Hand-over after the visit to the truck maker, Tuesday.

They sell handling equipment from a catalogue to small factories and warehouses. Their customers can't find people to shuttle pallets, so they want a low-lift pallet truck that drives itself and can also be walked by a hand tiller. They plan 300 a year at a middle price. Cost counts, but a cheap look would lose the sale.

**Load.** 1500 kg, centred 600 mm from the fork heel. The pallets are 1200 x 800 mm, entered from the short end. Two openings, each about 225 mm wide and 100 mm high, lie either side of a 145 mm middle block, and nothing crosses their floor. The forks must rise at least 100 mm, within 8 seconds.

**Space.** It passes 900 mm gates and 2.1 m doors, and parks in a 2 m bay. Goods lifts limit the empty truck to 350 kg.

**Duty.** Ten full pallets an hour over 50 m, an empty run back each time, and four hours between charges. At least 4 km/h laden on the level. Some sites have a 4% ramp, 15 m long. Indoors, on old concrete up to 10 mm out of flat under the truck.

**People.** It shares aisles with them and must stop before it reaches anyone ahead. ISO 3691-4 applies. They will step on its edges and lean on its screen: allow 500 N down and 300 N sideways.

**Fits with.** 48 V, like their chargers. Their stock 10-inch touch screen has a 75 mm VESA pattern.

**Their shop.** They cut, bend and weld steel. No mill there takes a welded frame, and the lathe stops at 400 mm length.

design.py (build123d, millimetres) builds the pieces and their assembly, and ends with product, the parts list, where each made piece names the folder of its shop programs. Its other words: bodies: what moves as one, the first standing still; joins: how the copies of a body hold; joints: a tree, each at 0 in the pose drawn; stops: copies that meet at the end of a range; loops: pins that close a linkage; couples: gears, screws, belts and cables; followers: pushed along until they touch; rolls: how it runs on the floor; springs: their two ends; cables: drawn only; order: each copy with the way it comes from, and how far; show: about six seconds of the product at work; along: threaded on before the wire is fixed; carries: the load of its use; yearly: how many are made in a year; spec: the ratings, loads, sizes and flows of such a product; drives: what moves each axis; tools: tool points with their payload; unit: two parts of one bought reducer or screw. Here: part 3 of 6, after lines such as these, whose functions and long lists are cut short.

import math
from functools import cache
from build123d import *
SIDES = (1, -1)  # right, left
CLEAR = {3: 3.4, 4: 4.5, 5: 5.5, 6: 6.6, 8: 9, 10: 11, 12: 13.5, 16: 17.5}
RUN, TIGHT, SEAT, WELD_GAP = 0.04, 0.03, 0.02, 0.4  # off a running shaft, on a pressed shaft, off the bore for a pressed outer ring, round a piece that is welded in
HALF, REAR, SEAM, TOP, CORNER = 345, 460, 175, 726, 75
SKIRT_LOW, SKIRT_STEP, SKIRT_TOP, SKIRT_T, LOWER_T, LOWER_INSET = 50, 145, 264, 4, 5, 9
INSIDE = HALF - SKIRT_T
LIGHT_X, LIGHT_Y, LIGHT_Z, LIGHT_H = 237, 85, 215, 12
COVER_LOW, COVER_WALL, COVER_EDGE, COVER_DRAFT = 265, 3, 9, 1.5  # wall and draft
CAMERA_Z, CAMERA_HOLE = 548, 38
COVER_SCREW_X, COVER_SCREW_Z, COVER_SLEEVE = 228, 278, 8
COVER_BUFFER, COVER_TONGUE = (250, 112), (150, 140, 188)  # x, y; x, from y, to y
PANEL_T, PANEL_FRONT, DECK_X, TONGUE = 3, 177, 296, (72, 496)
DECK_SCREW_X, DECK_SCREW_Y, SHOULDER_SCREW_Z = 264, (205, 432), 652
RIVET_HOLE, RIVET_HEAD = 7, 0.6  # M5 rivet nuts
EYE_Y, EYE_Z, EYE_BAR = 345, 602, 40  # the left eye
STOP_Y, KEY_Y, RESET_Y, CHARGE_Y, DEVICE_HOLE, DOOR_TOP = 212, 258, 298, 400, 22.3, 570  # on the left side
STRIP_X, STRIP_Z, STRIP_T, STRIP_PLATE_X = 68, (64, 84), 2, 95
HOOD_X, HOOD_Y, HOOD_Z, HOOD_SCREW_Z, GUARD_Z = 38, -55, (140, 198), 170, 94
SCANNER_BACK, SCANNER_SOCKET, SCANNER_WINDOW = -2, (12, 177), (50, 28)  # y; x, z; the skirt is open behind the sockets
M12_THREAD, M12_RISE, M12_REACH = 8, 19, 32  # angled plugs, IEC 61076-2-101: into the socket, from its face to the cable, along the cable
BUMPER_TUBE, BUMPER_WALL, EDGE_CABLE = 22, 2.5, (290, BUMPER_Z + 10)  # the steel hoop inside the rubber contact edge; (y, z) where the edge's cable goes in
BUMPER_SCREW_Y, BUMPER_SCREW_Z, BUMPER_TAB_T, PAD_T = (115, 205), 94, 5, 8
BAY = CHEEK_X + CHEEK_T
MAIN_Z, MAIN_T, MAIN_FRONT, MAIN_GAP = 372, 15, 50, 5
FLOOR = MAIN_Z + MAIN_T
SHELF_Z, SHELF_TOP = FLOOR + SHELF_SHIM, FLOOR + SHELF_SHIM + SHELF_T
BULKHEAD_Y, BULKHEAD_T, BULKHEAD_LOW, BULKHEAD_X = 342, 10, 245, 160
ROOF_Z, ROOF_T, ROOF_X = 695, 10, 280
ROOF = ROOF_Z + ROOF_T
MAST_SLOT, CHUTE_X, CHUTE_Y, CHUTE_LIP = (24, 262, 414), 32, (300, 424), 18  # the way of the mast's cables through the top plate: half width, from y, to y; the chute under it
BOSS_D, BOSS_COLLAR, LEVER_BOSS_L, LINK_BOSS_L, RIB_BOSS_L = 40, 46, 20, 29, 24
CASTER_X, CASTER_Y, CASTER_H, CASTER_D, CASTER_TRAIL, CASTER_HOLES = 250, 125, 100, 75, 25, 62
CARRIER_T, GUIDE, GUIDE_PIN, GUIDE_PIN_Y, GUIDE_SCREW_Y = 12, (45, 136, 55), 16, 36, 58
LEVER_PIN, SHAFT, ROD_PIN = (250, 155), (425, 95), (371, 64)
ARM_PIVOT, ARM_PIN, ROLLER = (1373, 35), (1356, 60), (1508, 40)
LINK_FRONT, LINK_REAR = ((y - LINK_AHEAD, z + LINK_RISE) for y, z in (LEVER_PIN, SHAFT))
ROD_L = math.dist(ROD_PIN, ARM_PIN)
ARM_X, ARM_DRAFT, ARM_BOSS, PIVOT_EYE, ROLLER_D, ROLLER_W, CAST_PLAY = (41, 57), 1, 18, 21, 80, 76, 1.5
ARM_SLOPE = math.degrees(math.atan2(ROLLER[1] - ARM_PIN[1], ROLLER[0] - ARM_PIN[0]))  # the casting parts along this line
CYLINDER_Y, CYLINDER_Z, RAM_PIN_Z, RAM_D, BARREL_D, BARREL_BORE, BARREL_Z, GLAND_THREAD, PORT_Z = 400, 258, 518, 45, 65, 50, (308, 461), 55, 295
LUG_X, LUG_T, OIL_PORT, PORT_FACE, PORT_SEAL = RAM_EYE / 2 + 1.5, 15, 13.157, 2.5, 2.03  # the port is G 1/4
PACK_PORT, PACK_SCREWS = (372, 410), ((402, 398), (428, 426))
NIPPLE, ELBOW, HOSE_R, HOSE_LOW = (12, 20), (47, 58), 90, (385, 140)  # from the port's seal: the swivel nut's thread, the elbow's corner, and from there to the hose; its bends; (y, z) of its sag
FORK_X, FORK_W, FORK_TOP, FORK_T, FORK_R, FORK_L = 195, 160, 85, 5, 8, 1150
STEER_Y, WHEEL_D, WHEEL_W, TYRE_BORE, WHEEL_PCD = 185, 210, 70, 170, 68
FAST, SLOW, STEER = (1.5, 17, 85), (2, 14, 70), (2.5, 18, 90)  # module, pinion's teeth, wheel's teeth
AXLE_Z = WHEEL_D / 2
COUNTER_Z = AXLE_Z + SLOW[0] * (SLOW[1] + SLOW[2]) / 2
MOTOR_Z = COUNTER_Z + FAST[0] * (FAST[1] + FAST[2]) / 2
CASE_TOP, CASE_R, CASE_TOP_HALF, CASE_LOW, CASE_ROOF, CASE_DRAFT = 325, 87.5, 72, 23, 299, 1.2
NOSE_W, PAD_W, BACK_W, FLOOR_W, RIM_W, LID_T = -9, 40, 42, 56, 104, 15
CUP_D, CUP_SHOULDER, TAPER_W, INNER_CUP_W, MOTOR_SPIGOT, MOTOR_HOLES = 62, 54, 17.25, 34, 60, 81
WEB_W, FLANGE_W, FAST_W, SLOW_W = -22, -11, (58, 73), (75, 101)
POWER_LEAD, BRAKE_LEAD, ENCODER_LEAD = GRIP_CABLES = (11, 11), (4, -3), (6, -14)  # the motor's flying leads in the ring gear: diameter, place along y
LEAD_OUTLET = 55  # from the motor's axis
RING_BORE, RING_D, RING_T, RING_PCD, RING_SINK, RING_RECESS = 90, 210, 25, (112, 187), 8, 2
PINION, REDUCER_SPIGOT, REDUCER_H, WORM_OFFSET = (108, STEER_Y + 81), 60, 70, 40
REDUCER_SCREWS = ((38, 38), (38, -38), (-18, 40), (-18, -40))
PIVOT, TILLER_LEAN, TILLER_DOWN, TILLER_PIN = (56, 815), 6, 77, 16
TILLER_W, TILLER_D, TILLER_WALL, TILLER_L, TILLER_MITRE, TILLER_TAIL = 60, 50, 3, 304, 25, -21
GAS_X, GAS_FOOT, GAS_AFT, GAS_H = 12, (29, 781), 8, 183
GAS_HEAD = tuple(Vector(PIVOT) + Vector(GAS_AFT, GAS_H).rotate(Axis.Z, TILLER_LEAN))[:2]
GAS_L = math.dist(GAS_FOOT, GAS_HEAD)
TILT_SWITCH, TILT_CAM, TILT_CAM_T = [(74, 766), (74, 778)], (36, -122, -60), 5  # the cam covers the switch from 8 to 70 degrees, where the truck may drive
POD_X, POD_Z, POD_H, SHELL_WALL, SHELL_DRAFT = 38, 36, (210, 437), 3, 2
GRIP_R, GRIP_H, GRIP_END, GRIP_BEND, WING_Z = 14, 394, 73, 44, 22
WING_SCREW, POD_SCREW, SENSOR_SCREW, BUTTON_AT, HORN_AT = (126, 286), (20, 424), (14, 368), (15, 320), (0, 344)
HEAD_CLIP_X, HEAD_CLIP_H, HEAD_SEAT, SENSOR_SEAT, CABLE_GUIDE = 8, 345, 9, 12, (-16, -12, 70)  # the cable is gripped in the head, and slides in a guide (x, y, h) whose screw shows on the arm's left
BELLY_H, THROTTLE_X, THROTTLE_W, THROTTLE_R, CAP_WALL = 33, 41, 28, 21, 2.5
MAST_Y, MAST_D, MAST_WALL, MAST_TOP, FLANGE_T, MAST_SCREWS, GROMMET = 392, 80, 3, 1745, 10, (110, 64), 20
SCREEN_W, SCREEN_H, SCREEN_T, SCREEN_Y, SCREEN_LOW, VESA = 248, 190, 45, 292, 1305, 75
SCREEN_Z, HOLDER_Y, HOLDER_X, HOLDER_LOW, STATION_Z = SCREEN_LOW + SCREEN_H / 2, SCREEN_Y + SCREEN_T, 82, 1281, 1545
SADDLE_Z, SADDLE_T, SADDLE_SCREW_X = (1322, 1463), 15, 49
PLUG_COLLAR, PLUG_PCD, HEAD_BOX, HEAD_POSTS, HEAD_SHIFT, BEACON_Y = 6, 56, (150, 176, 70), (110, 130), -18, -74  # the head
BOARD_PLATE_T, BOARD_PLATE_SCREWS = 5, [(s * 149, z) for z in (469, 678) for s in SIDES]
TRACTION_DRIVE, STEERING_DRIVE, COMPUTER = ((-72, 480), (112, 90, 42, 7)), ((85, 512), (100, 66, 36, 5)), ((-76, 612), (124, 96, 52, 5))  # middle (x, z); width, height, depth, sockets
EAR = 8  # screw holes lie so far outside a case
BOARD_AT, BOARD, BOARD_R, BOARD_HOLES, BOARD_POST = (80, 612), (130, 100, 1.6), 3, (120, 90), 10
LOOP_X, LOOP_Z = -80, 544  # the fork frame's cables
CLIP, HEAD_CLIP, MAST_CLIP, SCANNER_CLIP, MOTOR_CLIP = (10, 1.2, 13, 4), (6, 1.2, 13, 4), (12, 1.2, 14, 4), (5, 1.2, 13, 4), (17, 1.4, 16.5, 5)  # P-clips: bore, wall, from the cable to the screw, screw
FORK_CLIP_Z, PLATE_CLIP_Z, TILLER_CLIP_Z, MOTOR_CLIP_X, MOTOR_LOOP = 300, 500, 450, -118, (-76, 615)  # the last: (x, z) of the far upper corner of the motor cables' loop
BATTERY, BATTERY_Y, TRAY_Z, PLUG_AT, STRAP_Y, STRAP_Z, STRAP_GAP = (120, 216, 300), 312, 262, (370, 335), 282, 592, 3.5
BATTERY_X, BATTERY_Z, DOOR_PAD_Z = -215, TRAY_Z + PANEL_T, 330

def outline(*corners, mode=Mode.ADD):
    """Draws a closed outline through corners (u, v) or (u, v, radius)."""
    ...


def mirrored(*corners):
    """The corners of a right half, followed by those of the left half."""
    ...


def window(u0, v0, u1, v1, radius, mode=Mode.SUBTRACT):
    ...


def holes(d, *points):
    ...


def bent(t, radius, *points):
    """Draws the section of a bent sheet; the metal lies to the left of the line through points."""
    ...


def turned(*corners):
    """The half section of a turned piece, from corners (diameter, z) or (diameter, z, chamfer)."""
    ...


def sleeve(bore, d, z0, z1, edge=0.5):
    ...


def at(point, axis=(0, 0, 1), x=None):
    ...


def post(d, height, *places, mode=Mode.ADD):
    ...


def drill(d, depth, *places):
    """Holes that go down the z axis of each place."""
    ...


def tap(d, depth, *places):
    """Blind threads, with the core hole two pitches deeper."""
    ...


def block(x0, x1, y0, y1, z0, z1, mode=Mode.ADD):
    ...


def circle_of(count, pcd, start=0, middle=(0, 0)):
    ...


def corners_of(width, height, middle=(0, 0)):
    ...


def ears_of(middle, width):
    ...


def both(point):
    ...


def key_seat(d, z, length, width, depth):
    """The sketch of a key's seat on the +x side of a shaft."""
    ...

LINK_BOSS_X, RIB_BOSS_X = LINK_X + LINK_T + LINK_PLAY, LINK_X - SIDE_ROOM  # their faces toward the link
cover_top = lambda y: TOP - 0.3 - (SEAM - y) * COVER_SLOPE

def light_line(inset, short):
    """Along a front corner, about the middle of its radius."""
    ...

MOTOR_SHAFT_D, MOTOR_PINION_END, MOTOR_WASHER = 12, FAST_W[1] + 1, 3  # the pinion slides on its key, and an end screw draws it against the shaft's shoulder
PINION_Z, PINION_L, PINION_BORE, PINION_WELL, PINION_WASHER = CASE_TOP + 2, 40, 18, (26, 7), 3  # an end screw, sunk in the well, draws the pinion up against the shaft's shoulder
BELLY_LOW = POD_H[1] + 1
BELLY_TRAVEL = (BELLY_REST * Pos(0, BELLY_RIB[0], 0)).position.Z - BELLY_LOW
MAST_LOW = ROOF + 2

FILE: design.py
def make_mast():
    with BuildPart() as mast:
        with BuildSketch(Plane.XY.offset(MAST_LOW)):
            Circle(MAST_D / 2)
            holes(MAST_D - 2 * MAST_WALL, (0, 0))
        extrude(amount=MAST_TOP - MAST_LOW)
        drill(GROMMET, 10, *(at((0, -MAST_D / 2, z), (0, -1, 0)) for z in (SCREEN_Z, STATION_Z)))  # cables
    return mast.part


def make_mast_flange():
    with BuildPart() as flange:
        with BuildSketch():
            RectangleRounded(142, 106, 14)
            holes(MAST_D + WELD_GAP, (0, 0))
            holes(CLEAR[10], *corners_of(*MAST_SCREWS))
        extrude(amount=FLANGE_T)
    return flange.part


def make_mast_plug():
    spigot = MAST_D - 2 * MAST_WALL - WELD_GAP
    with BuildPart() as plug:
        revolve(turned((36, -10, 1), (spigot, -10, 1), (spigot, 0), (MAST_D - 1, 0), (MAST_D - 1, PLUG_COLLAR, 0.5), (36, PLUG_COLLAR, 1)), Axis.Z)
        drill(6, PLUG_COLLAR + 10, *((*p, PLUG_COLLAR) for p in circle_of(4, PLUG_PCD, 45)))
    return plug.part


def make_screen_holder():
    back, lip = HOLDER_Y + PANEL_T, SCREEN_Y + 8
    with BuildPart() as holder:
        with BuildSketch(Plane.YZ):
            bent(PANEL_T, PANEL_T, (lip, SCREEN_LOW - 0.5), (lip, HOLDER_LOW), (back, HOLDER_LOW), (back, STATION_Z + 40))
        extrude(amount=HOLDER_X, both=True)
        with BuildSketch(Plane.XZ.offset(-back)):
            for s in SIDES:
                outline((s * HOLDER_X, SCREEN_Z + 60), (s * 52, STATION_Z - 40), (s * 52, STATION_Z + 40), (s * HOLDER_X, STATION_Z + 40))
            with Locations((0, SCREEN_Z), (0, STATION_Z)):
                Circle(12)
            with Locations(*corners_of(VESA, VESA, (0, SCREEN_Z))):  # VESA 75
                Circle(CLEAR[4] / 2)
            with Locations(*ears_of((0, STATION_Z), 68)):
                Circle(CLEAR[4] / 2)
        extrude(amount=PANEL_T, mode=Mode.SUBTRACT)
    return holder.part


def make_saddle():
    with BuildPart() as saddle:
        with BuildSketch():
            outline(*mirrored((SADDLE_SCREW_X + 9, HOLDER_Y + PANEL_T - MAST_Y), (SADDLE_SCREW_X + 9, -1.5, 2)))
            holes(MAST_D, (0, 0))
        extrude(amount=SADDLE_T)
        tap(6, 16, *(at((s * SADDLE_SCREW_X, -1.5, SADDLE_T / 2), (0, 1, 0)) for s in SIDES))
    return saddle.part


def make_saddle_cap():
    with BuildPart() as cap:
        with BuildSketch():
            Circle(MAST_D / 2 + 8)
            outline(*mirrored((SADDLE_SCREW_X + 9, 0), (SADDLE_SCREW_X + 9, 26, 2)))
            split(bisect_by=Plane.XZ.offset(-1.5), keep=Keep.BOTTOM)
            holes(MAST_D, (0, 0))
        extrude(amount=SADDLE_T)
        drill(CLEAR[6], 25, *(at((s * SADDLE_SCREW_X, 26, SADDLE_T / 2), (0, 1, 0)) for s in SIDES))
    return cap.part


def make_head_tray():
    (width, length, height), y = HEAD_BOX, HEAD_SHIFT
    with BuildPart() as tray:
        with BuildSketch(Plane.YZ):
            bent(PANEL_T, PANEL_T, (y - length / 2, height + 1), (y - length / 2, 0), (y + length / 2, 0), (y + length / 2, height + 1))
        extrude(amount=width / 2 - 7, both=True)
        drill(36, PANEL_T, (0, 0, PANEL_T))
        drill(DEVICE_HOLE, PANEL_T, (0, BEACON_Y, PANEL_T))
        drill(CLEAR[6], PANEL_T, *((*p, PANEL_T) for p in circle_of(4, PLUG_PCD, 45)))
        drill(CLEAR[5], PANEL_T, *((*p, PANEL_T) for p in corners_of(*HEAD_POSTS, (0, y))))
    return tray.part


ANTENNA_AT = (0, 52)


def make_head_hood():
    (width, length, height), top = HEAD_BOX, HEAD_BOX[2] + 2 * PANEL_T
    with BuildPart() as hood:
        with BuildSketch(Plane.XZ.offset(-HEAD_SHIFT)):
            bent(PANEL_T, PANEL_T, (width / 2 - 3.5, 0), (width / 2 - 3.5, top), (3.5 - width / 2, top), (3.5 - width / 2, 0))
        extrude(amount=length / 2, both=True)
        drill(20, PANEL_T, (0, HEAD_SHIFT, top))
        drill(CLEAR[4], PANEL_T, *((*p, top) for p in corners_of(44, 44, (0, HEAD_SHIFT))))
        drill(CLEAR[5], PANEL_T, *((*p, top) for p in corners_of(*HEAD_POSTS, (0, HEAD_SHIFT))))
        drill(12.5, PANEL_T, (*ANTENNA_AT, top))
    return hood.part


# ---------------------------------------------------------------- carriers of the electrics
UNIT_SCREWS = [p for middle, size in (TRACTION_DRIVE, STEERING_DRIVE, COMPUTER) for p in corners_of(size[0] + 2 * EAR, size[1] - 20, middle)]


def make_electronics_plate():
    with BuildPart() as plate:
        with BuildSketch():
            window(-BULKHEAD_X + 2, SHELF_TOP + 9, BULKHEAD_X - 2, ROOF_Z - 5, 6, Mode.ADD)
            window(-CHUTE_X - 6, ROOF_Z - CHUTE_LIP - 7, CHUTE_X + 6, ROOF, 6)  # passes under the chute's lip
            holes(CLEAR[6], *BOARD_PLATE_SCREWS)
            holes(4, *UNIT_SCREWS)
            holes(3, *corners_of(*BOARD_HOLES, BOARD_AT))
            holes(GROMMET, (LOOP_X, LOOP_Z))  # the fork frame's cables
            holes(4, (LOOP_X + CLIP[2], PLATE_CLIP_Z))
        extrude(amount=BOARD_PLATE_T)
    return plate.part


def make_io_board():
    with BuildPart() as board:
        with BuildSketch():
            RectangleRounded(*BOARD[:2], BOARD_R)
            holes(3.2, *corners_of(*BOARD_HOLES))
        extrude(amount=BOARD[2])
    return board.part


def make_camera_bracket():
    with BuildPart() as bracket:
        with BuildSketch():
            window(-30, MAIN_Z - 4, 30, CAMERA_Z + 30, 6, Mode.ADD)
            holes(CLEAR[6], *both((18, MAIN_Z + MAIN_T / 2)))
            holes(CLEAR[4], *both((19, CAMERA_Z)))
            holes(16, (0, CAMERA_Z))
            holes(4, (CLIP[2], TILLER_CLIP_Z))
        extrude(amount=SKIRT_T)
    return bracket.part


def make_battery_strap():  # holds the battery down, and lets it slide out
    top, outer = BATTERY_Z + BATTERY[2] + STRAP_GAP + PANEL_T, BATTERY_X - BATTERY[0] + 8
    with BuildPart() as strap:
        with BuildSketch(Plane.XZ):
            bent(PANEL_T, PANEL_T, (-BAY - PANEL_T, STRAP_Z + 12), (-BAY - PANEL_T, top), (outer, top))
        extrude(amount=21, both=True)
        drill(CLEAR[6], PANEL_T, *(at((-BAY, s * 11, STRAP_Z), (1, 0, 0)) for s in SIDES))
    return strap.part


# ---------------------------------------------------------------- standard parts
SOCKET_HEAD = {3: (5.5, 2.5), 4: (7, 3), 5: (8.5, 4), 6: (10, 5), 8: (13, 6), 10: (16, 8), 12: (18, 10)}  # across, key
BUTTON_HEAD = {4: (7.6, 2.2, 2.5), 5: (9.5, 2.75, 3), 6: (10.5, 3.3, 4), 8: (14, 4.4, 5), 10: (17.5, 5.5, 6)}  # across, high, key


def hexagon(flats, z0, z1, mode=Mode.ADD):
    with BuildSketch(Plane.XY.offset(z0)) as six:
        RegularPolygon(flats / 2, 6, major_radius=False)
    extrude(six.sketch, z1 - z0, mode=mode)


def shank(d, length):
    return (0, -length), (d, -length, 0.1 * d), (d, 0)


@cache
def cap_screw(d, length):
    across, key = SOCKET_HEAD[d]
    with BuildPart() as screw:
        revolve(turned(*shank(d, length), (across, 0), (across, d, 0.09 * d), (0, d)), Axis.Z)
        hexagon(key, 0.45 * d, d, Mode.SUBTRACT)
    return screw.part


@cache
def button_screw(d, length):
    across, high, key = BUTTON_HEAD[d]
    with BuildPart() as screw:
        revolve(turned(*shank(d, length), (across, 0), (across, 0.15 * high), (0.9 * across, 0.4 * high), (0.7 * across, 0.78 * high), (0.42 * across, high), (0, high)), Axis.Z)
        hexagon(key, 0.4 * high, high, Mode.SUBTRACT)
    return screw.part


@cache
def countersunk_screw(d, length):
    with BuildPart() as screw:
        revolve(turned(*shank(d, length)[:2], (d, -0.62 * d), (2.24 * d, 0), (0, 0)), Axis.Z)
        hexagon(4, -2.4, 0, Mode.SUBTRACT)
    return screw.part


@cache
def hex_bolt(d, length):
    with BuildPart() as bolt:
        revolve(turned(*shank(d, length), (0, 0)), Axis.Z)
        hexagon({8: 13, 10: 16}[d], 0, {8: 5.3, 10: 6.4}[d])
    return bolt.part


@cache
def set_screw(d, length):
    with BuildPart() as screw:
        revolve(turned(*shank(d, length), (0, 0)), Axis.Z)
        hexagon(d / 2, -0.52 * d, 0, Mode.SUBTRACT)
    return screw.part


@cache
def tapping_screw(d, length):
    with BuildPart() as screw:
        revolve(turned((0, -length), (0.2 * d, -length), (d, 0.8 * d - length), (d, 0), (1.9 * d, 0), (1.9 * d, 0.48 * d), (1.24 * d, 0.83 * d), (0, 0.83 * d)), Axis.Z)
        for a, b in ((0.5, 0.1), (0.1, 0.5)):
            block(-a * d, a * d, -b * d, b * d, 0.4 * d, d, Mode.SUBTRACT)
    return screw.part


@cache
def nut(d, flats, high):
    with BuildPart() as part:
        hexagon(flats, 0, high)
        post(d, high, (0, 0), mode=Mode.SUBTRACT)
    return part.part


@cache
def ring(bore, d, length, edge=0):
    """A washer, spacer, bush or seal that stands on z = 0."""
    with BuildPart() as part:
        revolve(turned((bore, 0), *(((d, z, edge) if edge else (d, z)) for z in (0, length)), (bore, length)), Axis.Z)
    return part.part


@cache
def dowel(d, length):
    with BuildPart() as pin:
        revolve(turned((0, 0), (d, 0, 0.1 * d), (d, length, 0.1 * d), (0, length)), Axis.Z)
    return pin.part


@cache
def spring_pin(d, length):
    with BuildPart() as pin:
        revolve(sleeve(0.6 * d, d, 0, length, 0.05 * d), Axis.Z)
        block(-0.3, 0.3, 0, d, 0, length, Mode.SUBTRACT)
    return pin.part


@cache
def circlip(groove, t):
    with BuildPart() as clip:
        with BuildSketch():
            with Locations((0, 0.5)):
                Circle(groove / 2 + 2.1)
            window(-5.8, -groove / 2 - 3, 5.8, -groove / 2 + 2, 1.5, Mode.ADD)
            holes(groove, (0, 0))
            Rectangle(3.6, groove, align=(Align.CENTER, Align.MAX), mode=Mode.SUBTRACT)
            holes(2, *both((3.8, -groove / 2 - 1.2)))
        extrude(amount=t)
    return clip.part


@cache
def parallel_key(d, z, length, width, depth, high):
    with BuildPart() as key:
        extrude(key_seat(d, z, length, width, depth), high)
    return key.part


@cache
def inner_ring(bore, d, width):
    return ring(bore, bore + 0.32 * (d - bore), width)


@cache
def outer_ring(bore, d, width):
    inner, shield = bore + 0.32 * (d - bore) + 0.6, d - 0.25 * (d - bore)
    with BuildPart() as part:
        revolve(turned((inner, 0.4), (shield, 0.4), (shield, 0), (d, 0, 0.3), (d, width, 0.3), (shield, width), (shield, width - 0.4), (inner, width - 0.4)), Axis.Z)
    return part.part


# Taper roller bearing 30206
CONE_BORE = 30  # bore
CONE_OD = 62  # outside diameter
CONE_T = 17.25  # width in all, back to back
CONE_B = 16  # width of the inner ring
CONE_CW = 14  # width of the outer ring
CONE_RI = 1  # inner ring: corner radius at the back, smallest
CONE_RO = 1.0  # outer ring: corner radius at the back, smallest
CONE_ROLLER = 7.5  # roller diameter, middle
CONE_N = 16  # rollers
CONE_ANGLE = 13.856  # outer raceway from the axis
CONE_LEAN = 11.927  # roller axis from the shaft's axis
CONE_APEX = -100.123  # height where the cones meet
CONE_S = 111.295  # from there to the roller's middle


def make_cone_outer_ring():
    slope = math.tan(math.radians(CONE_ANGLE))
    with BuildPart() as ring:
        Cylinder(CONE_OD / 2, CONE_CW, align=(Align.CENTER, Align.CENTER, Align.MIN))
        fillet(ring.edges().filter_by(GeomType.CIRCLE).sort_by(Axis.Z)[0], CONE_RO)
        Cone(0.04 - CONE_APEX * slope, 0.04 + (CONE_CW - CONE_APEX) * slope, CONE_CW, align=(Align.CENTER, Align.CENTER, Align.MIN), mode=Mode.SUBTRACT)
    return ring.part

def make_cone_inner_ring():
    half = math.radians(CONE_ANGLE - CONE_LEAN)  # the roller's own taper
    slope = math.tan(math.radians(CONE_LEAN) - half)
    long = 0.68 * CONE_B
    low, high = CONE_T - 0.87 * CONE_B, CONE_T - 0.19 * CONE_B  # the raceway lies between two ribs
    r_low, r_high = (low - CONE_APEX) * slope + 0.05, (high - CONE_APEX) * slope + 0.05
    cage = (CONE_BORE + CONE_OD) / 4 + 0.2 * CONE_ROLLER
    flare = 0.41 * CONE_B * math.tan(math.radians(CONE_LEAN))
    with BuildPart() as ring:
        with Locations((0, 0, (low + high) / 2)):
            Cone(cage - flare, cage + flare, 0.82 * CONE_B)
            Cone(cage - flare - 0.12 * CONE_ROLLER, cage + flare - 0.12 * CONE_ROLLER, 0.82 * CONE_B, mode=Mode.SUBTRACT)
        with Locations(*[Rot(0, 0, 360 * k / CONE_N) * Pos(0, 0, CONE_APEX) * Rot(0, CONE_LEAN, 0) * Pos(0, 0, CONE_S) for k in range(CONE_N)]):
            Cone((CONE_S - long / 2) * math.tan(half), (CONE_S + long / 2) * math.tan(half), long)
        with BuildSketch(Plane.XZ):
            Polygon((CONE_BORE / 2, CONE_T - CONE_B), (r_low + 0.12 * CONE_ROLLER, CONE_T - CONE_B), (r_low + 0.12 * CONE_ROLLER, low), (r_low, low), (r_high, high),
                    (r_high + 0.35 * CONE_ROLLER, high), (r_high + 0.35 * CONE_ROLLER, CONE_T), (CONE_BORE / 2, CONE_T), align=None)
        revolve(axis=Axis.Z)
        fillet(ring.edges().filter_by(GeomType.CIRCLE).group_by(Axis.Z)[-1].sort_by(SortBy.RADIUS)[0], CONE_RI)
    return ring.part


def make_shaft_seal():
    with BuildPart() as seal:
        revolve(turned((43, 0), (CUP_D, 0, 0.5), (CUP_D, 7, 0.5), (58, 7), (58, 2), (47, 2), (45, 6.5), (39.2, 5.5), (39.2, 4.5)), Axis.Z)  # the lip is drawn free
    return seal.part


def make_o_ring():
    with BuildPart() as seal:
        Torus(GLAND_THREAD / 2 + 1, 1.25)
    return seal.part


@cache
def standoff(length, stud=8):
    """M5, male below and female above; without a stud, female at both ends."""
    with BuildPart() as part:
        hexagon(8, 0, length)
        drill(5, 11, (0, 0, length))
        if stud:
            post(5, stud, (0, 0, -stud))
        else:
            post(5, 11, (0, 0), mode=Mode.SUBTRACT)
    return part.part


def make_rod_seal():
    """A U-cup with its heel on z = 0 and its lips toward +z and the oil; the inner lip is drawn free, into the ram."""
    r, w, h, free = RAM_D / 2, 5, 7, 0.65
    half = ((0.2, 1), (0.38, 1), (0.5, 0.82), (0.45, 0.4), (0.48, 0.06), (0.43, 0))  # lip, flank and heel, as shares of width and height
    with BuildPart() as seal:
        with BuildSketch(Plane.XZ):
            outline((r + w / 2, 0.55 * h, 0.1 * w), *((r + w / 2 + u * w - free * (u < -0.3 and v > 0.5), v * h) for u, v in mirrored(*half)))
        revolve(axis=Axis.Z)
    return seal.part


@cache
def lock_nut(d, flats, high):
    with BuildPart() as part:
        hexagon(flats, 0, high)
        post(d, high, (0, 0), mode=Mode.SUBTRACT)
        revolve(turned((d, high), (0.94 * flats, high), (0.94 * flats, high + 1.8, 0.5), (d, high + 1.8)), Axis.Z)
    return part.part


def make_rivet_nut():
    """With its head on z = 0."""
    with BuildPart() as part:
        revolve(turned((5.6, RIVET_HEAD), (7.9, RIVET_HEAD), (7.9, 0), (RIVET_HOLE, 0), (RIVET_HOLE, -9.8, 0.4), (5, -9.8), (5, -4.3), (5.6, -4.3)), Axis.Z)  # without the bulge that setting raises behind the sheet
    return part.part


def make_throttle_clip():
    with BuildPart() as clip:
        with BuildSketch():
            Circle(6)
            holes(6, (0, 0))
            Rectangle(7, 5.2, align=(Align.MIN, Align.CENTER), mode=Mode.SUBTRACT)
        extrude(amount=0.7)
    return clip.part


@cache
def p_clip(bore, wall, reach, screw):
    """The cables run along y, the screw stands at +x."""
    with BuildPart() as clip:
        with BuildSketch(Plane.XZ):
            Rectangle(reach + 5, 2 * wall, align=(Align.MIN, Align.MIN))
            with Locations((0, bore / 2 + wall)):
                Circle(bore / 2 + wall)
            holes(bore, (0, bore / 2 + wall))
        extrude(amount=5, both=True)
        drill(screw + 0.4, 2 * wall, (reach, 0, 2 * wall))
    return clip.part


def flat_grommet(wall):
    with BuildPart() as part:
        revolve(turned((15, 1.5, 0.4), (GROMMET + 5, 1.5, 0.4), (GROMMET + 5, 0), (GROMMET, 0), (GROMMET, -wall), (GROMMET + 3, -wall), (GROMMET - 1, -wall - 2.5), (15, -wall - 2.5)), Axis.Z)
    return part.part


@cache
def oil_plug(head):
    """M10 x 1, with a captive seal under its head."""
    with BuildPart() as plug:
        revolve(turned(*shank(10, 10), (14, 0), (14, head, 0.5), (0, head)), Axis.Z)
        hexagon(5, head - 5, head, Mode.SUBTRACT)
    return plug.part


def make_cable_grip():
    """With its flange on z = 0; it is drawn free, a little larger than the ring gear's bore."""
    with BuildPart() as grip:
        revolve(turned((0, -18), (60.6, -18, 1.5), (60.6, 0), (76, 0), (76, 3, 1), (0, 3)), Axis.Z)
        for d, y in GRIP_CABLES:
            drill(d, 21, (0, y, 3))
    return grip.part


def make_cable_guide():
    """Its foot is on z = 0, and the cable runs along y."""
    high = CABLE_GUIDE[0] + TILLER_W / 2 - TILLER_WALL
    with BuildPart() as guide:
        block(-6, 6, -6, 6, 0, high + 6)
        drill(7, 12, at((0, 6, high), (0, 1, 0)))
        post(5, 6, (0, 0), mode=Mode.SUBTRACT)
    return guide.part


DETENT_BALL, DETENT_NOSE, DETENT_SEATED = 10, 16, 18.02  # the last two from the tiller shaft's axis


def make_detent():
    with BuildPart() as plunger:
        revolve(turned((0, -24), (16, -24, 1.3), (16, 0, 1.3), (DETENT_BALL + 0.1, 0), (DETENT_BALL + 0.1, -15), (0, -15)), Axis.Z)
        block(-9, 9, -1.25, 1.25, -24, -21, Mode.SUBTRACT)
    return plunger.part


def make_detent_ball():
    with BuildPart() as ball:
        Sphere(DETENT_BALL / 2)
    return ball.part


def make_cover_sleeve():
    with BuildPart() as part:
        revolve(turned((6.2, 0), (COVER_SLEEVE, 0), (COVER_SLEEVE, COVER_WALL + 0.1), (12, COVER_WALL + 0.1), (12, COVER_WALL + 0.9), (6.2, COVER_WALL + 0.9)), Axis.Z)
    return part.part


def foam_pad(t):
    with BuildPart() as pad:
        block(-50, 50, -20, 20, -t, 0)  # drawn free; the battery squeezes it by 25 to 30%
    return pad.part


def make_grommet():
    """As it lies in the mast's wall."""
    with BuildPart() as part:
        revolve(sleeve(MAST_D - 2 * MAST_WALL - 4, MAST_D + 4, -20, 20), Axis.Z)
        revolve(sleeve(MAST_D - 2 * MAST_WALL, MAST_D, -20, 20), Axis.Z, mode=Mode.SUBTRACT)
        post(GROMMET, MAST_WALL + 8, at((0, -MAST_D / 2 - 3, 0), (0, 1, 0)))
        revolve(sleeve(MAST_D - 2 * MAST_WALL - 4, MAST_D + 4, -20, 20), Axis.Z, mode=Mode.INTERSECT)
        post(GROMMET + 5, MAST_D / 2 + 3, at((0, 0, 0), (0, -1, 0)), mode=Mode.INTERSECT)
        post(15, MAST_D, at((0, 0, 0), (0, -1, 0)), mode=Mode.SUBTRACT)
    return part.part


def make_board_post():
    with BuildPart() as part:
        hexagon(5.5, 0, BOARD_POST)
        post(3, 4, (0, 0, -4))
        drill(3, 7, (0, 0, BOARD_POST))
    return part.part


BUFFER_H = cover_top(COVER_BUFFER[1] - 6) - COVER_WALL - ROOF


def make_cover_buffer():
    with BuildPart() as buffer:
        revolve(turned(*shank(4, 13), (15, 0), (12, BUFFER_H, 0.5), (0, BUFFER_H)), Axis.Z)
    return buffer.part


def make_lifting_eye():
    with BuildPart() as eye:
        revolve(turned(*shank(12, 22), (30, 0), (30, 5), (18, 10), (0, 10)), Axis.Z)
        with Locations(at((0, 0, 26), (0, 1, 0))):
            Torus(21, 6)
    return eye.part


def make_tube_plug():
    """Its ribs are 1 mm larger than the tube's bore, and are drawn as they lie in it."""
    bore = BUMPER_TUBE - 2 * BUMPER_WALL
    with BuildPart() as plug:
        revolve(turned((bore - 5.6, 0), (bore - 5.6, -13), (bore - 2.4, -13), (bore - 2.4, 0), (BUMPER_TUBE, 0), (BUMPER_TUBE, 6, 3), (0, 6), (0, 0)), Axis.Z)
        post(bore + 0.08, 0.9, *((0, 0, -3 * k) for k in range(1, 5)))
        drill(bore - 5.6, 13, (0, 0))
    return plug.part


def make_hose_fitting():
    """G 1/4 into the port, M14 x 1.5 for the hose's nut."""
    with BuildPart() as fitting:
        post(OIL_PORT, 12, (0, 0, -12))
        post(21, 2, (0, 0))
        hexagon(19, 0, 10)
        post(14, NIPPLE[1], (0, 0))
        drill(5, NIPPLE[1] + 12, (0, 0, NIPPLE[1]))
    return fitting.part


def make_hose_end():
    """An elbow toward +x with its crimped ferrule; its swivel nut is drawn in one with it"""
    (low, seat), (corner, end) = NIPPLE, ELBOW
    with BuildPart() as elbow:
        with BuildLine(Plane.XZ) as path:
            FilletPolyline((0, seat), (0, corner), (end, corner), radius=14)
        hexagon(17, low, seat + 7)
        post(15, 30, at((end, 0, corner), (-1, 0, 0)))
        for d, mode in ((9, Mode.ADD), (5, Mode.SUBTRACT)):
            with BuildSketch(Plane.XY.offset(seat)):
                Circle(d / 2)
            sweep(path=path.line, mode=mode)
        drill(14, seat - low, (0, 0, seat))
    return elbow.part


# ---------------------------------------------------------------- wheels
def make_tyre():
    with BuildPart() as tyre:
        revolve(turned((TYRE_BORE, -WHEEL_W / 2), (WHEEL_D, -WHEEL_W / 2, 4), (WHEEL_D, WHEEL_W / 2, 4), (TYRE_BORE, WHEEL_W / 2)), Axis.Z)
    return tyre.part


def make_wheel_centre():
    w = WHEEL_W / 2
    with BuildPart() as hub:
        revolve(turned((40, -w, 1), (TYRE_BORE, -w), (TYRE_BORE, w), (TYRE_BORE - 20, w, 1), (TYRE_BORE - 20, WEB_W, 3), (40, WEB_W, 1)), Axis.Z)
        drill(CLEAR[10], WEB_W + w, *((*p, WEB_W) for p in circle_of(5, WHEEL_PCD)))
    return hub.part


def make_roller_tread():
    with BuildPart() as tread:
        revolve(turned((60, -ROLLER_W / 2), (ROLLER_D, -ROLLER_W / 2, 2), (ROLLER_D, ROLLER_W / 2, 2), (60, ROLLER_W / 2)), Axis.Z)
    return tread.part


def make_roller_core():
    w, seat = ROLLER_W / 2, 47 - SEAT
    with BuildPart() as core:
        revolve(turned((seat, -w, 0.5), (60, -w), (60, w), (seat, w, 0.5), (seat, w - 14), (42, w - 14), (42, 14 - w), (seat, 14 - w)), Axis.Z)
    return core.part


CASTER_AXLE = CASTER_D / 2 - CASTER_H


def make_caster_plate():
    with BuildPart() as plate:
        with BuildSketch():
            RectangleRounded(80, 80, 8)
            holes(CLEAR[8], *corners_of(CASTER_HOLES, CASTER_HOLES))
        extrude(amount=-5)
        post(56, 5, (0, 0, -10))
        post(16, 9, (0, 0, -19))
    return plate.part


def make_caster_fork():
    with BuildPart() as fork:
        with BuildSketch(Plane.YZ):
            outline((-24, -12), (28, -12), (CASTER_TRAIL + 13, CASTER_AXLE - 12, 10), (CASTER_TRAIL - 10, CASTER_AXLE - 12, 10), (-24, -24))
        extrude(amount=24, both=True)
        block(-19, 19, -40, 60, -90, -18, Mode.SUBTRACT)
        post(60, 7.9, (0, 0, -18))
        drill(16.1, 10, (0, 0, -10))
        post(12, 38, at((-19, CASTER_TRAIL, CASTER_AXLE), (1, 0, 0)))
    return fork.part


def make_caster_wheel():
    with BuildPart() as wheel:
        revolve(turned((12.1, -18.7), (24, -18.7), (24, -17.5), (CASTER_D, -17.5, 3), (CASTER_D, 17.5, 3), (24, 17.5), (24, 18.7), (12.1, 18.7)), Axis.Z)
    return wheel.part


def make_static_strap():
    with BuildPart() as strap:
        with BuildSketch(Plane.YZ):
            bent(STRIP_T, 32, (LOWER_INSET - STRIP_T, STRIP_Z[1] + 10), (LOWER_INSET - STRIP_T, 9), (-52, 2.2))
        extrude(amount=12.5, both=True)
        drill(CLEAR[5], 4, *(at((0, LOWER_INSET - 3, z), (0, -1, 0)) for z in STRIP_Z))
    return strap.part


# ---------------------------------------------------------------- motors and their units
MOTOR_END, BRAKE_END, ENCODER_END, MOTOR_KEY = -58, -101, -118, (sum(FAST_W) / 2, 12, 4, 2.5)
MOTOR_SHOULDER, MOTOR_THREAD = 15, 12  # the shaft's end is tapped M4


def make_traction_motor():
    with BuildPart() as motor:
        with BuildSketch(Plane.XY.offset(PAD_W)):
            RectangleRounded(98, 98, 9)
            holes(CLEAR[6], *corners_of(MOTOR_HOLES, MOTOR_HOLES))
        extrude(amount=-10)
        revolve(turned((0, MOTOR_END), (96, MOTOR_END, 2), (96, PAD_W), (MOTOR_SPIGOT - RUN, PAD_W), (MOTOR_SPIGOT - RUN, PAD_W + 4, 0.8), (0, PAD_W + 4)), Axis.Z)
        for z in range(-46, 20, 8):  # cooling grooves
            revolve(turned((90, z), (97, z), (97, z + 3), (90, z + 3)), Axis.Z, mode=Mode.SUBTRACT)
        block(-20, 20, 40, LEAD_OUTLET - 5, -16, 16)  # the flying leads are potted in here; their plugs pass the ring gear's bore before the split grip goes in
        for d, x in GRIP_CABLES:
            post(d + 3, 5, at((x, LEAD_OUTLET, 0), (0, -1, 0)))
        post(12.1, PAD_W + 4 - MOTOR_END, (0, 0, MOTOR_END), mode=Mode.SUBTRACT)
        post(MOTOR_SHOULDER + 0.1, PAD_W + 4, (0, 0), mode=Mode.SUBTRACT)
        post(51, 60, (0, 0, -38), mode=Mode.SUBTRACT)
    return motor.part


def make_traction_rotor():
    with BuildPart() as rotor:
        post(MOTOR_SHAFT_D, -ENCODER_END - 4, (0, 0, ENCODER_END + 4))
        revolve(turned((0, 0), (MOTOR_SHOULDER, 0), (MOTOR_SHOULDER, FAST_W[0]), (MOTOR_SHAFT_D - 0.01, FAST_W[0]), (MOTOR_SHAFT_D - 0.01, FAST_W[1], 0.5), (0, FAST_W[1])), Axis.Z)  # h6
        post(50, 58, (0, 0, -37))
        post(72, 7, (0, 0, MOTOR_END - 7.2))  # the brake's disc
        extrude(key_seat(MOTOR_SHAFT_D, *MOTOR_KEY), 4)
        tap(4, MOTOR_THREAD, (0, 0, FAST_W[1]))
    return rotor.part


def make_traction_brake():
    with BuildPart() as brake:
        revolve(turned((12.1, BRAKE_END), (103, BRAKE_END, 1.5), (103, MOTOR_END - 14), (100, MOTOR_END - 14), (100, MOTOR_END), (76, MOTOR_END), (76, MOTOR_END - 7.4), (12.1, MOTOR_END - 7.4)), Axis.Z)
    return brake.part


def make_traction_encoder():
    with BuildPart() as encoder:
        revolve(turned((0, ENCODER_END), (56, ENCODER_END, 3), (56, BRAKE_END), (12.1, BRAKE_END), (12.1, ENCODER_END + 3), (0, ENCODER_END + 3)), Axis.Z)
    return encoder.part


WORM_Z, REDUCER_FACE, SERVO_HOLES, SERVO_L = REDUCER_H / 2, -60, 50, 126
REDUCER_SHOULDER, REDUCER_END, REDUCER_THREAD = 24, PINION_Z + PINION_WELL[1] + 1 - FLOOR, 16  # the output shaft; its end is tapped to DIN 332 D M6
WORM_PLACE = at((-WORM_OFFSET, REDUCER_FACE, WORM_Z), (0, -1, 0), (1, 0, 0))


def make_reducer():
    with BuildPart() as case:
        with BuildSketch():
            window(-70, -50, 50, 50, 10, Mode.ADD)
        extrude(amount=REDUCER_H)
        block(-WORM_OFFSET - 30, -WORM_OFFSET + 30, REDUCER_FACE, -40, WORM_Z - 30, WORM_Z + 30)
        post(REDUCER_SPIGOT, 5, (0, 0, -5))
        drill(CLEAR[6], REDUCER_H, *((*p, REDUCER_H) for p in REDUCER_SCREWS))
        post(REDUCER_SHOULDER + 0.1, REDUCER_H - 3, (0, 0, -5), mode=Mode.SUBTRACT)
        post(60, 21, (0, 0, WORM_Z - 10.5), mode=Mode.SUBTRACT)
        drill(22.1, 102, WORM_PLACE)
        drill(32.1, 9.2, WORM_PLACE * Pos(0, 0, -7.9))
        drill(50, 3.5, WORM_PLACE)
        drill(5, 10, *(WORM_PLACE * Pos(p) for p in corners_of(SERVO_HOLES, SERVO_HOLES)))
    return case.part


def make_reducer_shaft():
    shoulder, top = PINION_Z + PINION_L - FLOOR, REDUCER_H - 9
    with BuildPart() as shaft:
        revolve(turned((0, REDUCER_END), (PINION_BORE - 0.01, REDUCER_END, 0.5), (PINION_BORE - 0.01, shoulder), (REDUCER_SHOULDER, shoulder), (REDUCER_SHOULDER, top), (0, top)), Axis.Z)  # h6
        post(57, 20, (0, 0, WORM_Z - 10))  # worm wheel
        extrude(key_seat(PINION_BORE, (REDUCER_END + shoulder) / 2, 28, 5.96, 3.5), 6)
        tap(6, REDUCER_THREAD, at((0, 0, REDUCER_END), (0, 0, -1)))
    return shaft.part


def make_reducer_worm():
    with BuildPart() as worm:
        post(22, 97, (0, 0, -101))
        post(32, 9, (0, 0, -17))  # its bearing
        with BuildSketch(Plane.XY.offset(-4)):
            Circle(7)
            Rectangle(9.3, 5, align=(Align.MIN, Align.CENTER))
        extrude(amount=-27, mode=Mode.SUBTRACT)
    return worm.part


def make_steering_motor():
    with BuildPart() as motor:
        with BuildSketch():
            RectangleRounded(60, 60, 4)
            holes(CLEAR[5], *corners_of(SERVO_HOLES, SERVO_HOLES))
        extrude(amount=8)
        revolve(turned((0, -3), (49.96, -3, 0.5), (49.96, 0), (58, 0), (58, SERVO_L - 28), (54, SERVO_L - 28), (54, SERVO_L, 3), (0, SERVO_L)), Axis.Z)
        block(-10, 10, 24, 40, 70, 94)  # socket
        post(14.1, 110, (0, 0, -3), mode=Mode.SUBTRACT)
        post(33, 62, (0, 0, 20), mode=Mode.SUBTRACT)
    return motor.part


def make_steering_rotor():
    with BuildPart() as rotor:
        post(14, 135, (0, 0, -30))
        post(32, 60, (0, 0, 21))
        extrude(key_seat(14, -18, 20, 5, 3), 5)
    return rotor.part


RING_SPLIT = 147.5


def make_slewing_outer():
    with BuildPart() as outer:
        revolve(sleeve(RING_SPLIT + 0.1, RING_D, 0, RING_T, 1), Axis.Z)
        post(CLEAR[8], RING_T, *circle_of(12, RING_PCD[1], 15), mode=Mode.SUBTRACT)
        post(14, RING_SINK, *circle_of(12, RING_PCD[1], 15), mode=Mode.SUBTRACT)
    return outer.part


def make_slewing_inner():
    with BuildPart() as inner:
        revolve(sleeve(RING_BORE, RING_SPLIT, 0, RING_T, 1), Axis.Z)
        drill(CLEAR[8], RING_T, *((*p, RING_T) for p in circle_of(12, RING_PCD[0], 15)))
        drill(14, RING_SINK, *((*p, RING_T) for p in circle_of(12, RING_PCD[0], 15)))
    return inner.part


PACK_AXIS, PACK_BLOCK, PACK_Z = (56, 385), 100, (268, 385, 440, 570)  # (out from the cheek, y); tank, valve block, motor


def make_power_pack():
    x, y = PACK_AXIS
    with BuildPart() as pack:
        revolve(turned((0, PACK_Z[0]), (96, PACK_Z[0], 8), (96, PACK_Z[1]), (80, PACK_Z[1]), (80, PACK_Z[3], 5), (0, PACK_Z[3])).moved(Pos(x, y)), Axis((x, y, 0), (0, 0, 1)))
        block(x - 22, x + 22, y - 72, y - 30, 485, 545)  # start relay
        block(0, PACK_BLOCK, PACK_AXIS[1] - 45, PACK_AXIS[1] + 55, *PACK_Z[1:3])
        post(16, 40, at((PACK_BLOCK - 30, PACK_AXIS[1] - 45, 412), (0, -1, 0)))  # lowering valve and its coil
        post(34, 28, at((PACK_BLOCK - 30, PACK_AXIS[1] - 50, 412), (0, -1, 0)))
        post(14, 14, at((25, PACK_AXIS[1] - 45, 412), (0, -1, 0)))  # relief valve
        drill(CLEAR[8], PACK_BLOCK, *(at((PACK_BLOCK, *p), (1, 0, 0)) for p in PACK_SCREWS))
        drill(OIL_PORT, 13, at((0, *PACK_PORT), (-1, 0, 0)))  # G 1/4
    return pack.part


def gas_eye(z, way):
    post(14, 8, at((-4, 0, z), (1, 0, 0)))
    post(8, 10, at((0, 0, z + way * 5), (0, 0, way)))
    drill(8.1, 10, at((5, 0, z), (1, 0, 0)))


def make_gas_tube():
    with BuildPart() as tube:
        revolve(turned((8.1, 13 - 115), (18, 13 - 115, 1.5), (18, -13, 1.5), (0, -13), (0, -20), (8.1, -20)), Axis.Z)
        gas_eye(0, -1)
    return tube.part


def make_gas_rod():
    with BuildPart() as rod:
        post(8, 124, (0, 0, 12))
        gas_eye(0, 1)
    return rod.part


# ---------------------------------------------------------------- electrics
def socket_places(width, count, rows=1):
    return [(round((k - (count - 1) / 2) * (width // count)), 24 * (row - (rows - 1) / 2)) for row in range(rows) for k in range(count)]


def sockets(width, depth, count, rows=1):
    """Keyed sockets on a case's face."""
    for x, y in socket_places(width, count, rows):
        block(x - 7.5, x + 7.5, y - 6.5, y + 6.5, depth, depth + 6)
        block(x - 6, x + 6, y - 5, y + 5, depth + 2, depth + 6, Mode.SUBTRACT)


@cache
def drive_case(width, height, depth, count):
    with BuildPart() as case:
        with BuildSketch():
            RectangleRounded(width + 2 * EAR + 10, height, 4)
            holes(CLEAR[4], *corners_of(width + 2 * EAR, height - 20))
        extrude(amount=4)
        block(-width / 2, width / 2, -height / 2, height / 2, 0, depth)
        for x in range(8 - width // 2, width // 2 - 6, 8):  # fins
            block(x - 2, x + 2, 12, height / 2, depth - 10, depth, Mode.SUBTRACT)
        sockets(width, depth, count)
    return case.part


@cache
def bay_case(width, height, depth, count, rows):
    with BuildPart() as case:
        with BuildSketch():
            RectangleRounded(width + 2 * EAR + 12, 24, 4)
            holes(CLEAR[5], *ears_of((0, 0), width))
        extrude(amount=4)
        with BuildSketch():
            RectangleRounded(width, height, 4)
        extrude(amount=depth)
        sockets(width, depth, count, rows)
    return case.part


PLUG_DEPTH = -BAY - BATTERY_X


def make_battery_plug():
    with BuildPart() as plug:
        with BuildSketch():
            RectangleRounded(60 + 2 * EAR + 12, 30, 4)
            holes(CLEAR[5], *ears_of((0, 0), 60))
        extrude(amount=4)
        block(-28, 28, -15, 15, 0, PLUG_DEPTH)
        block(-22, 22, -10, 10, PLUG_DEPTH, PLUG_DEPTH + 14)
    return plug.part


def make_battery():
    (depth, length, height), y, z = BATTERY, PLUG_AT[0] - BATTERY_Y, PLUG_AT[1] - BATTERY_Z
    with BuildPart() as battery:
        block(-depth, 0, -length / 2, length / 2, 0, height)
        chamfer(battery.edges(), 3.5)
        block(-15, 0, y - 22.1, y + 22.1, z - 10.1, z + 10.1, Mode.SUBTRACT)  # socket
        block(-depth, 22 - depth, -50, 50, 200, 230, Mode.SUBTRACT)  # grip
    return battery.part


def make_scanner():
    with BuildPart() as scanner:
        with BuildSketch(Plane.XY.offset(HOOD_Z[0] + 2)):
            window(PANEL_T + 0.6 - HOOD_X, HOOD_Y + PANEL_T, HOOD_X - PANEL_T - 0.6, SCANNER_BACK, 4, Mode.ADD)
        extrude(amount=HOOD_Z[1] - HOOD_Z[0] - 4)
        with Locations((0, HOOD_Y / 2, GUARD_Z + 12)):
            Cone(20, 24, HOOD_Z[0] - GUARD_Z - 10, align=(Align.CENTER, Align.CENTER, Align.MIN))
        drill(8, 12, at((0, HOOD_Y + PANEL_T, HOOD_SCREW_Z), (0, -1, 0)))
        drill(12, M12_THREAD + 1, *(at((x, SCANNER_BACK, z), (0, 1, 0)) for x, z in both(SCANNER_SOCKET)))  # two flush M12 sockets
    return scanner.part


def make_angled_plug():
    """Its nut seats on z = 0 and the cable leaves toward +x; the nut is drawn in one with it"""
    with BuildPart() as plug:
        revolve(turned(*shank(12, M12_THREAD), (15, 0, 0.5), (15, 11, 0.5), (12, 11), (12, M12_RISE + 6, 1), (0, M12_RISE + 6)), Axis.Z)
        post(9, M12_REACH, at((0, 0, M12_RISE), (1, 0, 0)))
    return plug.part


CAMERA_L = MAIN_FRONT - SKIRT_T - 4


def make_camera():
    with BuildPart() as camera:
        with BuildSketch():
            RectangleRounded(52, 46, 5)
        extrude(amount=CAMERA_L - 8)
        post(CAMERA_HOLE + 6, 7.5, (0, 0, CAMERA_L - 8))
        drill(20, 2, (0, 0, CAMERA_L - 0.5))
        post(4, 8, *both((19, 0)), mode=Mode.SUBTRACT)
    return camera.part


LIDAR_H = 73


def make_lidar():
    with BuildPart() as lidar:
        with BuildSketch():
            RectangleRounded(66, 66, 8)
        extrude(amount=34)
        revolve(turned((0, 34), (62, 34), (56, LIDAR_H - 10), (60, LIDAR_H - 10), (60, LIDAR_H, 3), (0, LIDAR_H)), Axis.Z)
        post(4, 8, *corners_of(44, 44), mode=Mode.SUBTRACT)
    return lidar.part


def make_screen():
    with BuildPart() as case:
        with BuildSketch():
            RectangleRounded(SCREEN_W, SCREEN_H, 8)
        extrude(amount=SCREEN_T)
        with BuildSketch(Plane.XY.offset(SCREEN_T)):
            RectangleRounded(SCREEN_W - 12, SCREEN_H - 12, 3)
        extrude(amount=-3, mode=Mode.SUBTRACT)
        post(4, 8, *corners_of(VESA, VESA), mode=Mode.SUBTRACT)  # VESA 75
    return case.part


def make_screen_bezel():
    with BuildPart() as bezel:
        with BuildSketch(Plane.XY.offset(SCREEN_T - 3)):
            RectangleRounded(SCREEN_W - 12, SCREEN_H - 12, 3)
            Rectangle(SCREEN_W - 40, SCREEN_H - 36, mode=Mode.SUBTRACT)
        extrude(amount=2.5)
    return bezel.part


def make_screen_glass():
    with BuildPart() as glass:
        with BuildSketch(Plane.XY.offset(SCREEN_T - 3)):
            Rectangle(SCREEN_W - 42.4, SCREEN_H - 38.4)
        extrude(amount=2)
    return glass.part


def make_light_strip():
    with BuildPart() as strip:
        with BuildSketch():
            bent(4, CORNER - SKIRT_T - 4, *light_line(SKIRT_T, -8))
        extrude(amount=LIGHT_H / 2 + 5, both=True)
    return strip.part


@cache
def panel_device(d, collar, rise, depth):
    """A button, lamp or socket whose collar seats at z = 0, with its threaded body below."""
    with BuildPart() as device:
        revolve(turned((0, -depth), (d - 4, -depth), (d - 4, -14), (d, -14, 0.8), (d, 0), (collar, 0), (collar, rise, min(2, rise / 3)), (0, rise)), Axis.Z)
    return device.part


def make_stop_head():
    with BuildPart() as head:
        revolve(turned((0, 0), (20, 0), (20, 9), (40, 12), (40, 26, 5), (0, 28)), Axis.Z)
    return head.part


def make_key_switch():
    barrel = panel_device(22, 29.5, 14, 45)
    with BuildPart() as switch:
        add(barrel)
        block(-1, 1, -11, 11, 14, 36)
    return switch.part


def make_stop_station():
    with BuildPart() as box:
        with BuildSketch():
            RectangleRounded(68 + 2 * EAR + 10, 20, 4)
            holes(CLEAR[4], *ears_of((0, 0), 68))
        extrude(amount=4)
        with BuildSketch():
            RectangleRounded(68, 68, 7)
        extrude(amount=50)
    return box.part


@cache
def barrel_sensor(d, reach, behind):
    """A threaded sensor whose face looks to -z; the lock nut that sets its gap seats at z = 0."""
    with BuildPart() as sensor:
        revolve(turned(*shank(d, reach), (d, behind, 1), (0, behind)), Axis.Z)
        hexagon(d + 5.5, 0, 4)  # drawn in one with the sensor
    return sensor.part


def make_tilt_switch():
    with BuildPart() as switch:
        with BuildSketch():
            window(TILT_SWITCH[0][0] - 8, TILT_SWITCH[0][1] - 6, TILT_SWITCH[0][0] + 8, PIVOT[1] - 15, 2, Mode.ADD)
            holes(CLEAR[3], *TILT_SWITCH)
        extrude(amount=10)
    return switch.part


def make_yaw_encoder():
    with BuildPart() as encoder:
        revolve(turned((40.2, -22), (74, -22, 1), (74, 0), (48, 0), (48, -4), (40.2, -4)), Axis.Z)
        drill(CLEAR[4], 22, *both((32.5, 0, 0)))
    return encoder.part


def make_throttle_sensor():
    with BuildPart() as sensor:
        block(-22, 22, GRIP_H - 15, GRIP_H + 14, -12, 12)
        block(-20, 20, SENSOR_SCREW[1] - 6, GRIP_H - 15, 9, 12)
        drill(3.2, 3, *both((*SENSOR_SCREW, 12)))
        drill(8.1, 44, at((22, GRIP_H, 0), (1, 0, 0)))
        drill(14.1, 20, at((10, GRIP_H, 0), (1, 0, 0)))
    return sensor.part


THROTTLE_END = THROTTLE_X + THROTTLE_W


def make_throttle_shaft():
    with BuildPart() as shaft:
        Cylinder(4, 2 * (THROTTLE_END + 2.2))
        Cylinder(7, 19.8)
        for s in SIDES:  # each wheel sits between the end of a flat and a clip
            block(3, 5, -5, 5, s * (THROTTLE_END - 9.1), s * GRIP_END, Mode.SUBTRACT)
            revolve(turned(*((d, s * (THROTTLE_END + z)) for d, z in ((6, 0.1), (9, 0.1), (9, 0.85), (6, 0.85)))), Axis.Z, mode=Mode.SUBTRACT)
    return shaft.part


def make_belly_switch():
    with BuildPart() as switch:
        block(-11, 11, -11, 11, -24, -SHELL_WALL - 0.4)
        block(-8, 8, -8, 8, -SHELL_WALL - 0.4, 0)
        block(-11, 11, -11, 11, 0, 1)
        block(-5.05, 5.05, -5.05, 5.05, -16, 1, Mode.SUBTRACT)
    return switch.part


def make_belly_plunger():
    with BuildPart() as plunger:
        block(-5, 5, -5, 5, BELLY_TRAVEL - 16, BELLY_LOW - POD_H[1] + BELLY_TRAVEL)
    return plunger.part


# ---------------------------------------------------------------- places
UP, DOWN, LEFT, RIGHT, FORE, AFT = (0, 0, 1), (0, 0, -1), (-1, 0, 0), (1, 0, 0), (0, -1, 0), (0, 1, 0)
side = lambda x: Plane.YZ.offset(x).location  # a plate drawn in (y, z), from x to the right
front = lambda y: Plane.XZ.offset(-y).location  # a plate drawn in (x, z), from y forward
pair = lambda x, t, middle=0: [side(middle + x), side(middle - x - t)]
outward = lambda x, point, way=1, middle=0: [at((middle + s * x, *point), (s * way, 0, 0), DOWN) for s in SIDES]
per_fork = lambda places: [place for s in SIDES for place in places(s * FORK_X)]
on = lambda z, points, axis=UP: [at((*p, z), axis) for p in points]
facing = lambda y, points, axis=FORE: [at((x, y, z), axis, RIGHT) for x, z in points]
across = lambda x, points, axis=RIGHT: [at((x, y, z), axis, (0, axis[0], 0)) for y, z in points]
inside = lambda frame, places: [frame * place for place in places]
copies = lambda piece, places: [place * piece for place in places]

DRIVE = Pos(0, STEER_Y, 0) * side(0)
AXLE, COUNTER, MOTOR = (DRIVE * Pos(0, z, 0) for z in (AXLE_Z, COUNTER_Z, MOTOR_Z))
WHEEL_GEAR = AXLE * Rot(0, 0, 90 + 180 / SLOW[2])  # a gap toward the countershaft, whose tooth points down
COUNTERSHAFT, MOTOR_SHAFT = COUNTER * Rot(0, 0, -90), MOTOR * Rot(0, 0, -90)
TURNTABLE, REDUCER = Pos(0, STEER_Y, CASE_TOP), Pos(*PINION, FLOOR)
MESH = math.degrees(math.atan2(PINION[1] - STEER_Y, PINION[0]))
PINION_TURN = Rot(0, 0, MESH + 180 + 180 / STEER[1] + (MESH % (360 / STEER[2])) * STEER[2] / STEER[1])
PINION_PLACE, SERVO = Pos(*PINION, PINION_Z) * PINION_TURN, REDUCER * WORM_PLACE
CASTERS = [Pos(s * CASTER_X, CASTER_Y, CASTER_H) for s in SIDES]
GUIDE_PINS = [(s * CASTER_X, CASTER_Y + t * GUIDE_PIN_Y) for s in SIDES for t in SIDES]
CYLINDER = Pos(0, CYLINDER_Y, CYLINDER_Z)
LINK_PINS = outward(LINK_BOSS_X + LINK_BOSS_L, LINK_FRONT, -1) + outward(RIB_BOSS_X - RIB_BOSS_L, LINK_REAR)
ROD_WAY = (0, (ARM_PIN[0] - ROD_PIN[0]) / ROD_L, (ARM_PIN[1] - ROD_PIN[1]) / ROD_L)
RODS = [at((s * FORK_X, *ROD_PIN), ROD_WAY, RIGHT) for s in SIDES]
ARMS = [Pos(s * FORK_X, *ARM_PIN) * Rot(ARM_SLOPE, 0, 0) for s in SIDES]
ROLLERS = [at((s * FORK_X, *ROLLER), RIGHT) for s in SIDES]
TILLER = Pos(0, *PIVOT) * Rot(TILLER_LEAN, 0, 0)
HEAD_FRONT = TILLER * Rot(90, 0, 0)
HEAD_REAR = HEAD_FRONT * Rot(0, 180, 0)
GAS_WAY = (0, (GAS_HEAD[0] - GAS_FOOT[0]) / GAS_L, (GAS_HEAD[1] - GAS_FOOT[1]) / GAS_L)
MAST, MAST_HEAD = Pos(0, MAST_Y, 0), Pos(0, MAST_Y, MAST_TOP + PLUG_COLLAR)
HOOD_TOP = HEAD_BOX[2] + 2 * PANEL_T

SCREEN = at((0, HOLDER_Y, SCREEN_Z), FORE, RIGHT)
LIGHTS = [Pos(HALF - CORNER, CORNER, LIGHT_Z), Pos(CORNER - HALF, CORNER, LIGHT_Z) * Rot(0, 180, 0)]
DECK_SCREWS = [p for y in DECK_SCREW_Y for p in both((DECK_SCREW_X, y))]
PANEL_FACE, BUMPER_FACE = INSIDE + PANEL_T, HALF - LOWER_INSET + PAD_T
TONGUES = [Pos(s * COVER_TONGUE[0], COVER_TONGUE[1], cover_top(COVER_TONGUE[1]) - COVER_WALL) * Rot(COVER_DRAFT, 0, 0) * Pos(0, 0, -PANEL_T) for s in SIDES]
on_panel = lambda y, depth=0: at((depth - PANEL_FACE, y, EYE_Z), LEFT)
